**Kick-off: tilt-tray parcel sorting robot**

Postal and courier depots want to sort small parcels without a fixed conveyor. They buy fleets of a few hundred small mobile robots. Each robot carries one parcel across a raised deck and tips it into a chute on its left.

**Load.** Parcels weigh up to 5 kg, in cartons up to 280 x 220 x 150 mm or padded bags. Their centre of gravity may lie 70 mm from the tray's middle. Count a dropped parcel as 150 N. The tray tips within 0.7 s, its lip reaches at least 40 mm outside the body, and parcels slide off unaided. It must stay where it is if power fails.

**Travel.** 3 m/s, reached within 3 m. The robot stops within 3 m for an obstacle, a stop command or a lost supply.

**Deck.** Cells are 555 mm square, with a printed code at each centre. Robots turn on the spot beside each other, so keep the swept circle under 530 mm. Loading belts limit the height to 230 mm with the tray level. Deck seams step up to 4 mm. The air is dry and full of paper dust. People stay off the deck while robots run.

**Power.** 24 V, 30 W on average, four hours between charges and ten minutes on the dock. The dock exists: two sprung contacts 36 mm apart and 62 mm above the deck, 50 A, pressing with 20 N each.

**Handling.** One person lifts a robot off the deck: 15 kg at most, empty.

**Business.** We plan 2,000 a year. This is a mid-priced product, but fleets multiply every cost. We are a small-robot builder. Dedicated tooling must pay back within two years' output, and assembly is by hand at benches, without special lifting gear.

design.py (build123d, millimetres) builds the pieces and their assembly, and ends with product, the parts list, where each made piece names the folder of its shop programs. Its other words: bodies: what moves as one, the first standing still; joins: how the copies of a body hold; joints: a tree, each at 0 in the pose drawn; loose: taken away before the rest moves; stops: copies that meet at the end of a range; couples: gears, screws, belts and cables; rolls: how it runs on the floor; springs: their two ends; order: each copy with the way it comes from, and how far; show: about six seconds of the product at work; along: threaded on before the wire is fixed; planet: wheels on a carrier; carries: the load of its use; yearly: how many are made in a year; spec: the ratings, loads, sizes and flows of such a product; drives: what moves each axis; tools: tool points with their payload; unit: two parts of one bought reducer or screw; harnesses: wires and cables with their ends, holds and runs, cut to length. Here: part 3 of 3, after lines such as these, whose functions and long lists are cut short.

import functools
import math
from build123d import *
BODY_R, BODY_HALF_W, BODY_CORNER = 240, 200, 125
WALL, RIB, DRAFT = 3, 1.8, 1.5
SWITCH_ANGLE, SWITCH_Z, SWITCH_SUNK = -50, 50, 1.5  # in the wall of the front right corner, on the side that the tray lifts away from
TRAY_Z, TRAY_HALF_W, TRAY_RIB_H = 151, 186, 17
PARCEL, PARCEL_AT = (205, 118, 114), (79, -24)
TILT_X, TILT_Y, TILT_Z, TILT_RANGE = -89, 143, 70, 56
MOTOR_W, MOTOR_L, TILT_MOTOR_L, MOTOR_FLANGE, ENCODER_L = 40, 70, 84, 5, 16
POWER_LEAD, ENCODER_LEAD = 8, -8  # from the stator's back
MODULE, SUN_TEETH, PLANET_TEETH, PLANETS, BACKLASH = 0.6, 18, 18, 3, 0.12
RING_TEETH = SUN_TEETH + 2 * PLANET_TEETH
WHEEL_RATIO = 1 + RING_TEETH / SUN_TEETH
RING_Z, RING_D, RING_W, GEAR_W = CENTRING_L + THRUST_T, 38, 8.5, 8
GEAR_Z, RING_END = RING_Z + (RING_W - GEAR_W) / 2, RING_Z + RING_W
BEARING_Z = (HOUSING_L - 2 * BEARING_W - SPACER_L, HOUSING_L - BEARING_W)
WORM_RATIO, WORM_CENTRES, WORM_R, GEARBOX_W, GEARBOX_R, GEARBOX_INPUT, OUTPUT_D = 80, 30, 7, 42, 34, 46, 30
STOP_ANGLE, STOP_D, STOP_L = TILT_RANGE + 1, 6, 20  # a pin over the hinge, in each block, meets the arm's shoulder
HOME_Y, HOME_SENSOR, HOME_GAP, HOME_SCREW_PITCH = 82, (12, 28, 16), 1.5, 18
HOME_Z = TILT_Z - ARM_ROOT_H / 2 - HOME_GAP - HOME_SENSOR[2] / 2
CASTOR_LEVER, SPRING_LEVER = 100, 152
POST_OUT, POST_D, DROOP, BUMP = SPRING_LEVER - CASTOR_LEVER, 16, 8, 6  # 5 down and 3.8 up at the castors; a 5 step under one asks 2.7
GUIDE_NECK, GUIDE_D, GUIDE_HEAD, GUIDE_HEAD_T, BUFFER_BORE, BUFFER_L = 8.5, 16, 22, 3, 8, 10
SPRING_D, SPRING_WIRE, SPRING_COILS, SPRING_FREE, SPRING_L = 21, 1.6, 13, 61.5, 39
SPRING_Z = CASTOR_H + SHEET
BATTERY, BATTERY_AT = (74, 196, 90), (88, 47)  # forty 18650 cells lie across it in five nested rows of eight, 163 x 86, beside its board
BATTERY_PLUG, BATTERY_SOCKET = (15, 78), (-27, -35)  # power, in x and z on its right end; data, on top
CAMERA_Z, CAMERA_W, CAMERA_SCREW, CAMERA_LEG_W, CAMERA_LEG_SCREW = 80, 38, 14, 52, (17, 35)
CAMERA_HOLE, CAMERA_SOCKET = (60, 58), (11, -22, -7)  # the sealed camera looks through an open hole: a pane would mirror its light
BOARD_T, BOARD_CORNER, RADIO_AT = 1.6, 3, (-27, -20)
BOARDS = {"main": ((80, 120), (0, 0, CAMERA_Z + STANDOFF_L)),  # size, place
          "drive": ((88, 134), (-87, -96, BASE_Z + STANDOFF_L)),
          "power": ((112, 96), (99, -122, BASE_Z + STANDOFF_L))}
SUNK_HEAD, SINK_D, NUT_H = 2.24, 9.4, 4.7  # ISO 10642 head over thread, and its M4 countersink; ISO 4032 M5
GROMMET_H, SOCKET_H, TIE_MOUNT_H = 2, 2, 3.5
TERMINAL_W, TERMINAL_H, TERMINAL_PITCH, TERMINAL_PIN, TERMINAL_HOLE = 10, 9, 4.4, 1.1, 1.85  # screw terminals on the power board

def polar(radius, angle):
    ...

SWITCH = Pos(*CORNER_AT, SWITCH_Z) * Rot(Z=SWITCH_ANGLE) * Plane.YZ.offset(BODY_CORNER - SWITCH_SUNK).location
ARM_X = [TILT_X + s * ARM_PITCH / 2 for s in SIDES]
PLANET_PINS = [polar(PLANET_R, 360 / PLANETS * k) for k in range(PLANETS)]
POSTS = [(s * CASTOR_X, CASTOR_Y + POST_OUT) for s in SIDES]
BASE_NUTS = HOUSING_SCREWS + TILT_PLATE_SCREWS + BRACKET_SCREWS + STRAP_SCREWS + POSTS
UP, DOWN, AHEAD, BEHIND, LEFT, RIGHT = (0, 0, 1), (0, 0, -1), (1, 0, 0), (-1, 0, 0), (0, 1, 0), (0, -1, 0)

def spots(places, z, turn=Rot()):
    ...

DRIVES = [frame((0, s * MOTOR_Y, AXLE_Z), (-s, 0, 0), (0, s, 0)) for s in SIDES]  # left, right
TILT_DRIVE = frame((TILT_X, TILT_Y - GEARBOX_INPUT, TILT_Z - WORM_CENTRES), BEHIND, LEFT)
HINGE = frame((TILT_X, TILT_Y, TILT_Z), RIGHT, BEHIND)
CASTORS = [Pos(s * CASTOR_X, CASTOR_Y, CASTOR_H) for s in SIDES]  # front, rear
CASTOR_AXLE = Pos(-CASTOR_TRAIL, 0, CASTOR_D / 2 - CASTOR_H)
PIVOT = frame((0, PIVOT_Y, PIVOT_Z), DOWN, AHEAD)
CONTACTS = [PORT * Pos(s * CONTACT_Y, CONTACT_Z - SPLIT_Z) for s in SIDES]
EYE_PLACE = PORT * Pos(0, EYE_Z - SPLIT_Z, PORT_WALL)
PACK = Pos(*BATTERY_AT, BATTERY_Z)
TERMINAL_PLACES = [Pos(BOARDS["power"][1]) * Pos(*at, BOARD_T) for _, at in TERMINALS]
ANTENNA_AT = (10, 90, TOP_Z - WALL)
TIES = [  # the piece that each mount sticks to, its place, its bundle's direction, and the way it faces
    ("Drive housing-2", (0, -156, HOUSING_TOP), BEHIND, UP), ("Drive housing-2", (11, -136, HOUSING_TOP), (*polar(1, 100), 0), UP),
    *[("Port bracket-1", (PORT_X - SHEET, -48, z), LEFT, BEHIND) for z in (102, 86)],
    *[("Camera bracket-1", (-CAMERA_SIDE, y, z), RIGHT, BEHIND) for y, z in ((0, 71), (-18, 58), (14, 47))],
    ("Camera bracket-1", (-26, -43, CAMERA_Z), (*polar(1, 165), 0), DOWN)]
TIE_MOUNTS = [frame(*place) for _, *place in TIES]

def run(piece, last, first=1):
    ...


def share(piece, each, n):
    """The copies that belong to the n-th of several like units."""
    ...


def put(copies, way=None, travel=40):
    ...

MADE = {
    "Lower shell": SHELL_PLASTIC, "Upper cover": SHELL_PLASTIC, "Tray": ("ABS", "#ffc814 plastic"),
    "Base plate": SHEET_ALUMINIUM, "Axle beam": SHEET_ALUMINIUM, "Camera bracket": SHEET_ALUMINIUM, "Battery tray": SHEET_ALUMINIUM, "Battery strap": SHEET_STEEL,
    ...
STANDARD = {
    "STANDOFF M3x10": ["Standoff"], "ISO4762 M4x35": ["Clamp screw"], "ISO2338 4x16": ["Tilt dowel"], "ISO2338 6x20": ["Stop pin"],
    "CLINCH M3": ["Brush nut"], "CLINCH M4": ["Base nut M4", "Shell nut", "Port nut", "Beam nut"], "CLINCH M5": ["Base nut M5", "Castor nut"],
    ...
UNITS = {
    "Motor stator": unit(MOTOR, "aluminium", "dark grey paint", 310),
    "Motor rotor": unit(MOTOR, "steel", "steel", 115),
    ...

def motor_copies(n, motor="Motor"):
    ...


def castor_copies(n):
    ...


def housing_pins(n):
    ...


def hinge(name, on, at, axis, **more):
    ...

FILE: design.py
def wheel_drive_steps(n, side):
    """One wheel drive is built on the bench, then dowelled and bolted through the axle beam to the base."""
    outside, inside = (0, side, 0), (0, -side, 0)
    bearing = [[f"Bearing inner ring-{k}", f"Bearing outer ring-{k}"] for k in (2 * n - 1, 2 * n)]
    return [
        {"group": f"carrier {n}", "steps": [put(f"Wheel shaft-{n}"), put(share("Planet pin", PLANETS, n), inside), put(share("Planet shim", PLANETS, n), inside)]},
        {"group": f"wheel {n}", "steps": [put(f"Wheel hub-{n}"), {"put": [f"Tyre-{n}"], "in_place": "poured"}]},  # injected round the hub
        {"group": f"motor {n}", "steps": [put(motor_copies(n)), put(f"Sun gear-{n}", outside)]},
        {"group": f"drive {n}", "steps": [
            put(f"Drive housing-{n}"), put(housing_pins(n), DOWN),
            put(f"Bore circlip-{2 * n - 1}", inside), put(f"Bore circlip-{2 * n}", outside),
            put(bearing[0], inside), put(f"@carrier {n}", inside, 80),
            put(f"Spacer-{2 * n - 1}", outside, 50), put(bearing[1], outside), put(f"Spacer-{2 * n}", outside),
            put(f"Wheel key-{n}", (-side, 0, 0)), put(f"@wheel {n}", outside), put(f"Wheel washer-{n}", outside), put(f"Wheel screw-{n}", outside),
            put(f"Ring gear-{n}", inside), put(share("Planet gear", PLANETS, n), inside), put(f"Thrust disc-{n}", inside), put(f"Centring ring-{n}", inside),
            put(f"@motor {n}", inside), put(share("Motor screw", 4, n), inside, 100)]},
        put(f"@drive {n}", UP, 100), put(share("Housing screw", 4, n), UP, 80)]


WHEELS = [(1, "left"), (2, "right")]
ENDS = [(1, "front"), (2, "rear")]
TILT_MOTOR_COPIES = motor_copies(1, "Tilt motor")
SWING_RANGE = [round(math.degrees(travel / (SPRING_LEVER + stop / 2)), 2) for travel, stop in ((-DROOP, POST_D), (BUMP, GUIDE_D))]
# Inserts are heat-set by their knurl, nuts and standoffs are clinched, and bushes come oversize: all are drawn at the size of their holes
PRESSED = {
    "Base plate-1": run("Base nut M5", len(BASE_NUTS)) + run("Base nut M4", 4) + run("Shell nut", 6) + run("Brush nut", 2) + run("Standoff", 8),
    "Camera bracket-1": run("Standoff", 12, 9), "Lower shell-1": run("Shell insert", 8), "Upper cover-1": run("Pad insert", 4),
    "Port bracket-1": run("Port nut", 2), "Axle beam-1": run("Beam nut", 4), "Tilt plate-1": ["Tilt dowel-1"] + run("Block dowel", 2) + run("Diamond pin", 4),
    **{f"Castor arm-{n}": share("Castor nut", 4, n) for n in (1, 2)},
    **{f"Pivot bracket-{n}": [f"Pivot bush-{n}"] for n in (1, 2)},
    **{f"Drive housing-{n}": [f"Ring gear-{n}", f"Bearing outer ring-{2 * n}"] + housing_pins(n) for n in (1, 2)},
    **{f"Wheel shaft-{n}": share("Planet pin", PLANETS, n) for n in (1, 2)},
    **{f"Hinge block-{n}": [f"Hinge bush-{n}", f"Stop pin-{n}"] for n in (1, 2)},
    **{f"Charge contact-{n}": [f"Contact stud-{n}"] for n in (1, 2)},
}


# ---------------------------------------------------------------- wiring

# The sockets' nets, from pin 1
CONTROL_NETS = ["+24V", "GND", "MOTORS_ON", "PRECHARGE", "CHARGE_ON", "DOCKED", "+5V", "RANGE"]
CAN_NETS, SWITCH_NETS = ["CANH", "CANL", "GND", "+24V", "MOTORS_ON"], ["SWITCH_IN", "+24V"]
CAMERA_NETS, BATTERY_NETS = ["+5V", "GND", "CAM_RX", "CAM_TX", "STROBE"], ["BMS_ALERT", "GND", "BMS_RX", "BMS_TX"]
EYE_NETS, HOME_NETS = ["+5V", "GND", "RANGE"], ["+5V", "GND", "HOME"]
WIRED_AFTER = "Tie mount-1"


def phase_nets(axis):
    return [f"{axis}_{phase}" for phase in "UVW"]


def encoder_nets(axis):
    return ["+5V", "GND"] + [f"{axis}_{line}" for line in ("A", "B", "HU", "HV", "HW")]


def socket(board, ref):
    return {"board": f"{board} board-1", "ref": ref}


def wire_end(copy, by, place, out, **more):
    """An end at a place, leaving along that place's own direction out."""
    return {"on": copy, "by": by, "at": tuple(place.position), "out": tuple((place * Pos(out)).position - place.position), **more}


def tie(n, bundle):
    place = TIE_MOUNTS[n - 1] * Pos(Z=TIE_MOUNT_H + bundle / 2)
    return {"tie": f"Tie mount-{n}", "at": tuple(place.position), "along": tuple(place.x_axis.direction)}


def pin_to_pin(nets, size, colours, amps, ends="ab"):
    return [[net, f"{ends[0]}.{pin}", f"{ends[1]}.{pin}", f"{size} {colour}", amps] for pin, (net, colour) in enumerate(zip(nets, colours.split()), 1)]


def harness(name, a, b, way, wires, cover=None, holds=None):
    return {"name": name, "after": WIRED_AFTER, "ends": {"a": a, "b": b}, "holds": holds or {},
            "runs": [{"via": ["a", *way, "b"], **({"cover": cover} if cover else {})}], "wires": wires}


def board_lug(n, out):
    return wire_end(f"Board terminal-{n}", "ring M5", TERMINAL_PLACES[n - 1] * Pos(Z=TERMINAL_H), out, row=UP)


def contact_lug(n):
    """The lugs point up, through the notch of the port bracket and clear of its edges."""
    return wire_end(f"Contact nut-{n}", "ring M5", CONTACTS[n - 1] * Pos(Z=-NUT_H), (0, 1, 0), row=BEHIND)


def heavy_wire(net, start, end):
    return [net, start, end, f"10 mm2 silicone {'black' if net == 'GND' else 'red'}", 50]


# For each axis: its motor's copies, place and length, and its rated amps
AXES = {"Left": (motor_copies(1), DRIVES[0], MOTOR_L, 5.5), "Right": (motor_copies(2), DRIVES[1], MOTOR_L, 5.5), "Tilt": (TILT_MOTOR_COPIES, TILT_DRIVE, TILT_MOTOR_L, 8.3)}


def motor_lead(name, part, z):
    copies, place, length, _ = AXES[name]
    return wire_end(copies[part], "lead", place * Pos(0, MOTOR_W / 2 + GROMMET_H, z - length), (0, 1, 0))


def motor_wires(name, ref, way, **holds):
    return harness(f"{name} motor", motor_lead(name, 0, POWER_LEAD), {**socket("Drive", ref), "keyed": "marker sleeve"}, way,
                   pin_to_pin(phase_nets(name[0]), "AWG16 silicone", "yellow green blue", AXES[name][3]), "sleeve", holds)


def encoder_wires(name, ref, way, **holds):
    return harness(f"{name} encoder", motor_lead(name, 2, ENCODER_LEAD), {**socket("Drive", ref), "keyed": "marker sleeve"}, way,
                   pin_to_pin(encoder_nets(name[0]), "AWG26", "red black white brown yellow green blue", 0.06), "twisted", holds)


# Rails
#   VB 24 V: the battery, through its SB50 plug and a 70 A fuse, on 75 A wire. The dock charges it at 50 A; the charge switch is in plus, so the contact is dead off the dock
#   VM 24 V: from VB through a 30 A blade fuse and the motor switch to the three bridges alone. All motors at their rating take 18 A, both wheels at
#     peak 33 A for under a second; the tray tips at a standstill. A wheel motor takes 16.5 A at peak and the tilt motor 13, on 30 A plugs and 21 A wire
#   +24V, 2 A: from battery or dock, whichever is higher, so that a flat pack is charged too; through a fuse and the power switch to the main board
#     (5 V 1 A, 3.3 V 0.4 A), and on to the drive board's logic (12 V 0.1 A, 5 V 0.4 A, 3.3 V 0.2 A), which stays alive through a stop
# Start: PRECHARGE fills VM's 660 uF through 100 ohm in 0.3 s; MOTORS_ON follows when the drive board measures 90 %
# Stop: the power switch, the stations' stop buttons by radio, or 0.2 s without a watchdog kick drop MOTORS_ON. The power board cuts VM from the battery and
#   loads it with 0.78 ohm, with no need of any supply; the wheel motors feed that through the bridges' diodes and stop it from 3 m/s in 2 m. The worm holds the tray
# Tilt, left and right motor: bridges at drive J3, J4 and J5; their encoders: drive J6, J7 and J8
# Camera: main J3; home sensor: main J4; battery data: main J5; power switch: power J6; obstacle sensor: power J8, and on through the control cable
HARNESSES = [
    {"name": "Battery", "after": WIRED_AFTER,  # plugged in last, so that no work is live
     "ends": {"a": wire_end("Battery-1", "SB50", PACK * Pos(BATTERY_PLUG[0], -BATTERY[1] / 2 - SOCKET_H, BATTERY_PLUG[1]), RIGHT, row=AHEAD, after="Power switch-1"),
              "plus": board_lug(1, RIGHT), "minus": board_lug(2, RIGHT)},
     "runs": [["a", 105, (92, -130, 70), "plus"], ["a", 105, (111, -130, 70), "minus"]],
     "wires": [heavy_wire("BAT+", "a.1", "plus.1"), heavy_wire("GND", "a.2", "minus.1")]},
    {"name": "Charge", "after": WIRED_AFTER,
     "ends": {"plus": board_lug(3, (*polar(1, 25), 0)), "minus": board_lug(4, (*polar(1, 0), 0)), "p": contact_lug(1), "m": contact_lug(2)}, "holds": {"t": tie(3, 13)},
     "runs": [["plus", 140, (184, -114, 60), (198, -88, 100), "t"], ["minus", 130, (174, -104, 62), (190, -84, 102), "t"], ["t", 90, (212, 0, 104), "p"], ["t", 48, "m"]],
     "wires": [heavy_wire("CHG+", "plus.1", "p.1"), heavy_wire("GND", "minus.1", "m.1")]},

    harness("Motor supply", socket("Power", "J5"), socket("Drive", "J1"), [74, (42, -146, 70), "t", 80, (-50, -156, 70)],
            pin_to_pin(["GND", "VM"], "AWG12 silicone", "black red", 18), None, {"t": tie(1, 9.2)}),
    motor_wires("Left", "J4", [110, (-22, 66, 76), (-46, 40, 73), "t", 135, (-54, -50, 84), (-52, -82, 92)], t=tie(5, 6.8)),
    motor_wires("Right", "J5", [130, (-6, -68, 86), (-22, -90, 94), (-46, -126, 74)]),
    motor_wires("Tilt", "J3", [85, (-72, 16, 78), (-54, 2, 60), "t", 52, (-49, -48, 64)], t=tie(6, 6.8)),
    encoder_wires("Left", "J7", [85, (-18, 46, 71), (-42, 36, 52), "t", 130, (-62, -22, 46), (-106, -62, 50)], t=tie(7, 3.7)),
    encoder_wires("Right", "J8", [34, "t", 143, (-64, -43, 68), (-84, -60, 52), (-98, -88, 44), (-113, -116, 44)], t=tie(8, 3.7)),
    encoder_wires("Tilt", "J6", [95, (-94, -8, 74), (-113, -42, 54)]),
    harness("CAN bus", socket("Main", "J2"), socket("Drive", "J2"), [145, (-48, -45, 111), (-88, -37, 72)],
            pin_to_pin(CAN_NETS, "AWG26", "yellow green black red white", 0.25), "twisted"),
    harness("Control", socket("Power", "J7"), socket("Main", "J1"), [125, (66, -166, 70), (36, -164, 88), "t", 130, (16, -104, 80), (32, -56, 114)],
            pin_to_pin(CONTROL_NETS, "AWG24", "red black white yellow green blue orange grey", 0.5), "braid", {"t": tie(2, 5.4)}),
    {**harness("Power switch", socket("Power", "J6"), wire_end("Power switch-1", "spade 4.8", SWITCH * Pos(Z=-15), DOWN, row=UP, pitch=7),
               [70, (118, -156, 54), (134, -140, 54)], pin_to_pin(SWITCH_NETS, "AWG22 silicone", "red orange", 0.5), "twisted"), "after": "Power switch-1"},
    harness("Camera", socket("Main", "J3"), wire_end("Camera-1", "JST GH 5", Pos(Z=CAMERA_Z) * Pos(CAMERA_SOCKET), RIGHT, row=AHEAD),
            [100, (11, -66, 109), (13, -73, 88), (12, -58, 73)], pin_to_pin(CAMERA_NETS, "AWG26", "red black white green yellow", 0.4), "braid"),
    harness("Obstacle sensor", socket("Power", "J8"), wire_end("Obstacle sensor-1", "JST ZH 3", EYE_PLACE, (0, 0, -1), row=LEFT),
            [130, (160, -100, 52), (200, -99, 72), (212, -76, 84), "t", 65, (207, -12, 86)], pin_to_pin(EYE_NETS, "AWG26", "red black white", 0.04), "twisted", {"t": tie(4, 2)}),
    harness("Home sensor", socket("Main", "J4"), wire_end("Home sensor-1", "lead", Pos(ARM_X[0], HOME_Y + HOME_SENSOR[1] / 2, HOME_Z), LEFT),
            [120, (-22, 64, 110), (-32, 90, 80), (-44, 108, 52)], pin_to_pin(HOME_NETS, "AWG26", "brown blue black", 0.01), "sleeve"),
    harness("Battery data", socket("Main", "J5"), wire_end("Battery-1", "JST GH 4", PACK * Pos(*BATTERY_SOCKET, BATTERY[2] + SOCKET_H), UP, row=LEFT),
            [50, (46, 6, 120)], pin_to_pin(BATTERY_NETS, "AWG26", "yellow black white green", 0.01), "twisted"),
    # This lead hangs free, so that the cover lifts 100 for a hand to unplug it
    {"name": "Antenna", "after": WIRED_AFTER,
     "ends": {"a": wire_end("Main board-1", "U.FL", Pos(BOARDS["main"][1]) * Pos(RADIO_AT) * Pos(-6, -4, BOARD_T + 3.2), UP, exit=AHEAD),
              "b": wire_end("Antenna-1", "lead", Pos(ANTENNA_AT) * Pos(Z=-1), DOWN)},
     "runs": [["a", 195, (-4, -10, 106), (8, 70, 102), (14, 112, 100), "b"]], "cables": [{"kind": "coax", "d": 1.13, "from": "a", "to": "b"}]},
]

product = {
    "name": "Tilt-tray parcel sorting robot",
    "yearly": 2000,
    "pieces": {
        **{name: {"folder": name.lower().replace(" ", "_"), "material": material, "finish": finish} for name, (material, finish) in MADE.items()},
        **{name: {"bought": size} for size, names in STANDARD.items() for name in names},
        **UNITS},
    "bodies": {
        "chassis": ["Base plate-1"],
        **{f"{side} wheel": [f"{piece}-{n}" for piece in ("Wheel shaft", "Wheel key", "Wheel hub", "Tyre", "Wheel washer", "Wheel screw")]
           + share("Planet pin", PLANETS, n) + share("Planet shim", PLANETS, n) + share("Spacer", 2, n) + share("Bearing inner ring", 2, n) for n, side in WHEELS},
        **{f"{side} rotor": [f"Motor rotor-{n}", f"Sun gear-{n}"] for n, side in WHEELS},
        **{f"{side} planet {k}": [gear] for n, side in WHEELS for k, gear in enumerate(share("Planet gear", PLANETS, n), 1)},
        "tray": ["Tray-1", "Hinge shaft-1", "Hinge key-1", "Worm wheel-1"] + run("Tray arm", 2) + run("Clamp screw", 2) + run("Tray sleeve", 4) + run("Tray screw", 4),
        "tilt rotor": ["Tilt motor rotor-1", "Worm-1"],
        "castor arm": ["Castor tube-1"] + run("Castor arm", 2) + run("Castor plate", 2) + run("Castor nut", 8) + run("Castor screw", 8),
        **{f"{end} swivel": [f"Castor fork-{n}"] for n, end in ENDS},
        **{f"{end} castor": [f"Castor wheel-{n}"] for n, end in ENDS},
        "parcel": ["Parcel-1"]},
    "joins": [
        *[[copy, host, "press"] for host, copies in PRESSED.items() for copy in copies],
        *[[f"Tyre-{n}", f"Wheel hub-{n}", "overmould"] for n, _ in WHEELS],
        *[[f"Sun gear-{n}", f"Motor rotor-{n}", "glue"] for n, _ in WHEELS],  # retaining compound; the flat carries the torque
        *[[f"Castor arm-{n}", "Castor tube-1", "weld"] for n, _ in ENDS],  # TIG fillets on the inboard side of each cheek, in a jig that holds the arms in one plane
        *[[f"Castor buffer-{n}", f"Spring guide-{n}", "press"] for n, _ in ENDS],
        *[[arm, "Hinge shaft-1", "clamp"] for arm in run("Tray arm", 2)],
        *[[terminal, "Power board-1", "solder"] for terminal in run("Board terminal", 4)],
        ["Sensor window-1", "Port block-1", "glue"],
        *[[pad, "Battery strap-1", "glue"] for pad in run("Battery foam", 2)],
        *[[f"Tie mount-{n}", host, "glue"] for n, (host, *_) in enumerate(TIES, 1)],
        ["Antenna-1", "Upper cover-1", "glue"], ["Power switch-1", "Lower shell-1", "snap"]],
    "joints": [
        *[hinge(f"{side} {part}", "chassis", DRIVES[n - 1] * Pos(Z=z), LEFT) for n, side in WHEELS for part, z in (("wheel", BEARING_Z[1]), ("rotor", 0))],
        *[hinge(f"{side} planet {k}", f"{side} wheel", DRIVES[n - 1] * pin, LEFT)
          for n, side in WHEELS for k, pin in enumerate(spots(PLANET_PINS, GEAR_Z + GEAR_W / 2), 1)],
        hinge("tray", "chassis", HINGE, BEHIND, range=[0, STOP_ANGLE]),
        hinge("tilt rotor", "chassis", TILT_DRIVE, LEFT),
        hinge("castor arm", "chassis", PIVOT, AHEAD, range=SWING_RANGE, lifted=True),  # it droops when lifted, and into dips of the deck
        *[hinge(f"{end} swivel", "castor arm", CASTORS[n - 1], UP) for n, end in ENDS],
        *[hinge(f"{end} castor", f"{end} swivel", CASTORS[n - 1] * CASTOR_AXLE, LEFT) for n, end in ENDS],
        {"name": "parcel", "type": "slide", "on": "tray", "moves": "parcel", "at": (*PARCEL_AT, TRAY_Z + WALL), "axis": (-0.25, 1, 0.14), "range": [0, 270], "loose": True}],
    "stops": [
        {"joint": "tray", "at": 0, "between": ["Tray arm-1", "Tilt plate-1"]},
        {"joint": "tray", "at": STOP_ANGLE, "between": ["Tray arm-1", "Stop pin-1"]},
        {"joint": "castor arm", "at": SWING_RANGE[0], "between": ["Castor arm-1", "Spring post-1"]},
        {"joint": "castor arm", "at": SWING_RANGE[1], "between": ["Castor arm-1", "Castor buffer-1"]}],
    "couples": [
        *[{"follows": f"{side} planet {k}", "drive": f"{side} wheel", "ratio": -RING_TEETH / PLANET_TEETH, "between": [gear, f"Ring gear-{n}"], "planet": True}
          for n, side in WHEELS for k, gear in enumerate(share("Planet gear", PLANETS, n), 1)],
        *[{"follows": f"{side} rotor", "drive": f"{side} wheel", "ratio": WHEEL_RATIO, "between": [f"Sun gear-{n}", f"Planet gear-{PLANETS * n}"], "planet": True} for n, side in WHEELS],
        {"follows": "tilt rotor", "drive": "tray", "ratio": WORM_RATIO, "between": ["Worm-1", "Worm wheel-1"], "unit": True}],
    "springs": [{"copy": f"Castor spring-{n}", "from": ["castor arm", (*at, SPRING_Z)], "to": ["chassis", (*at, SPRING_Z + SPRING_L)]} for n, at in enumerate(POSTS, 1)],
    # Wheels: 0.32 N m rated and 0.96 peak at 3000 rpm, through a planetary stage that passes 95 %; the controller ramps at 2 m/s2
    # Tilt: 0.48 N m through a self-locking worm that passes 40 %, its peak limited for the gearbox. 5 kg at the far edge of the tray's floor asks 15.1 N m,
    #   and 23 in a stroke of half a second
    "drives": [
        *[{"joint": f"{side} wheel", "by": motor_copies(n)[:2], "rated": 1.2, "peak": 3.6, "speed": 4300} for n, side in WHEELS],
        {"joint": "tray", "by": TILT_MOTOR_COPIES[:2], "rated": 15.3, "peak": 24, "speed": 225}],
    "tools": [{"on": "Tray-1", "at": (0, 0, TRAY_Z + WALL), "payload_kg": 5}],
    "rolls": {"along": AHEAD, "wheels": [[f"{side} wheel", f"Tyre-{n}"] for n, side in WHEELS] + [[f"{end} castor", f"Castor wheel-{n}"] for n, end in ENDS]},
    "carries": [{"on": ["Tray-1"], "newtons": 50}],
    "harnesses": HARNESSES,
    "order": [
        put("Base plate-1"),
        put(run("Base nut M5", len(BASE_NUTS)) + run("Base nut M4", 4) + run("Standoff", 8), DOWN),
        put(run("Shell nut", 6) + run("Brush nut", 2), UP),
        put("Static brush-1", DOWN), put(run("Brush screw", 2), DOWN),
        {"group": "beam", "steps": [put("Axle beam-1"), put(run("Beam nut", 2), BEHIND, 20), put(run("Beam nut", 4, 3), AHEAD, 20)]},
        put("@beam", UP), put(run("Beam screw", 4), UP),

        *wheel_drive_steps(1, 1), *wheel_drive_steps(2, -1),

        {"group": "camera", "steps": [
            put("Camera bracket-1"), put(run("Standoff", 12, 9), DOWN), put(["Camera-1", "Ring light-1"], DOWN, 70), put(run("Camera screw", 4), UP),
            put(run("Tie mount", 7, 5), BEHIND, 15), put("Tie mount-8", DOWN, 15)]},
        put("@camera", UP, 80), put(run("Camera bracket screw", 2), AHEAD), put(run("Camera bracket screw", 4, 3), BEHIND),

        {"group": "contact 1", "steps": [put("Charge contact-1"), put("Contact stud-1", AHEAD)]},
        {"group": "contact 2", "steps": [put("Charge contact-2"), put("Contact stud-2", AHEAD)]},
        {"group": "port", "steps": [
            put("Port block-1"), put("@contact 1", AHEAD), put("@contact 2", AHEAD), put(run("Contact nut", 2), BEHIND),
            put("Obstacle sensor-1", AHEAD), put(run("Obstacle sensor screw", 2), BEHIND), put("Sensor window-1", AHEAD)]},
        {"group": "port bracket", "steps": [put("Port bracket-1"), put(run("Port nut", 2) + run("Tie mount", 4, 3), BEHIND)]},
        put("@port bracket", UP), put(run("Bracket screw", 6, 5), UP, 110), put("@port", AHEAD), put(run("Port screw", 2), AHEAD),

        {"group": "hinge shaft", "steps": [put("Hinge shaft-1"), put("Hinge key-1", RIGHT)]},
        {"group": "front block", "steps": [put("Hinge block-1"), put(["Hinge bush-1", "Stop pin-1"], BEHIND)]},
        {"group": "rear block", "steps": [put("Hinge block-2"), put(["Hinge bush-2", "Stop pin-2"], AHEAD)]},
        {"group": "tilt plate", "steps": [
            put("Tilt plate-1"), put(["Tilt dowel-1"] + run("Block dowel", 2) + run("Diamond pin", 3), UP), put("Diamond pin-4", DOWN),
            put("Sensor bracket-1", UP, 60), put(run("Sensor bracket screw", 2), UP, 60), put("Home sensor-1", UP), put(run("Home sensor screw", 2), AHEAD)]},
        {"group": "tilt unit", "steps": [  # built upside down in a nest; the plate's dowels line up gearbox and blocks
            put(["Worm gearbox-1", "Worm-1", "Worm wheel-1"]), put(TILT_MOTOR_COPIES, RIGHT, 80), put(share("Motor screw", 4, 3), RIGHT, 120),
            put("@hinge shaft", AHEAD, 110), put("Tray arm-1", AHEAD), put("Tray arm-2", BEHIND), put(run("Clamp screw", 2), UP, 60),
            put("@front block", AHEAD), put("@rear block", BEHIND), put("@tilt plate", DOWN, 60), put(run("Gearbox screw", 4) + run("Block screw", 4), DOWN)]},
        put("@tilt unit", UP, 100), put(run("Tilt plate screw", 4), UP, 140),

        {"group": "power board", "steps": [put("Power board-1"), put(run("Board terminal", 4), UP)]},
        put("Drive board-1", UP, 80), put("@power board", UP, 80), put("Main board-1", UP), put(run("Board screw", 12), UP, 70),

        *[{"group": f"{end} pivot", "steps": [put(f"Pivot bracket-{n}"), put(f"Pivot bush-{n}", way)]} for (n, end), way in zip(ENDS, (BEHIND, AHEAD))],
        {"group": "weldment", "steps": [put("Castor tube-1"), put("Castor arm-1", AHEAD, 80), put("Castor arm-2", BEHIND, 80)]},
        {"group": "castor frame", "steps": [
            put("@weldment"), put(run("Castor nut", 8), UP), put(castor_copies(1), DOWN), put(castor_copies(2), DOWN), put(run("Castor screw", 8), DOWN, 70),
            put("@front pivot", AHEAD, 70), put("@rear pivot", BEHIND, 70)]},
        put(run("Spring post", 2), UP), put("@castor frame", UP, 140), put(run("Bracket screw", 4), UP, 80),
        *[{"group": f"{end} guide", "steps": [put(f"Spring guide-{n}"), put(f"Castor buffer-{n}", DOWN)]} for n, end in ENDS],
        put(run("Castor spring", 2), UP), put("@front guide", UP, 60), put("@rear guide", UP, 60), put(run("Spring screw", 2), UP, 100),

        {"group": "strap", "steps": [put("Battery strap-1"), put(run("Battery foam", 2), DOWN, 100)]},
        put("Battery tray-1", UP, 100), put("Battery-1", UP, 100), put("@strap", UP, 100), put(run("Strap screw", 2), UP, 110),
        put(run("Tie mount", 2), UP, 20),
        {"put": run("Contact nut", 4, 3), "path": [(-10, 0, 0), (0, 0, 60)]}, put(run("Terminal screw", 4), UP),

        {"group": "shell", "steps": [put("Lower shell-1"), put(run("Shell insert", 8), UP)]},
        put("@shell", DOWN, 80), put(run("Shell screw", 6), DOWN), put("Power switch-1", (*polar(1, SWITCH_ANGLE), 0)),
        {"group": "cover", "steps": [
            put("Upper cover-1"), put(run("Pad insert", 4), UP), put(run("Rest pad", 4), UP), put("Antenna-1", DOWN, 70)]},
        put("@cover", UP, 100), put(run("Cover screw", 8), UP, 80),
        put("Tray-1", UP), put(run("Tray sleeve", 4), UP, 70), put(run("Tray screw", 4), UP, 70), put("Parcel-1", UP, 60)],
    "show": [
        {"move": {"roll": 555}, "seconds": 2},
        {"move": {"tray": 30}, "seconds": 0.8},
        {"move": {"tray": TILT_RANGE, "parcel": 270}, "seconds": 1.2},
        {"move": {"tray": 0, "parcel": 0}, "seconds": 1},
        {"move": {"roll": 0}, "seconds": 1.5}],
    "spec": {"size": [2 * BODY_R, 2 * BODY_HALF_W, None], "grams": 11500, "volts": 24, "watts": 30, "run_hours": 4,
             "loads": [{"on": "Tray-1", "newtons": 150, "way": DOWN, "at": (*PARCEL_AT, TRAY_Z + WALL)},  # 5 kg, dropped on
                       {"joint": "tray", "newton_metres": 24}, *[{"joint": f"{side} wheel", "newton_metres": 3.6} for _, side in WHEELS]]},
}
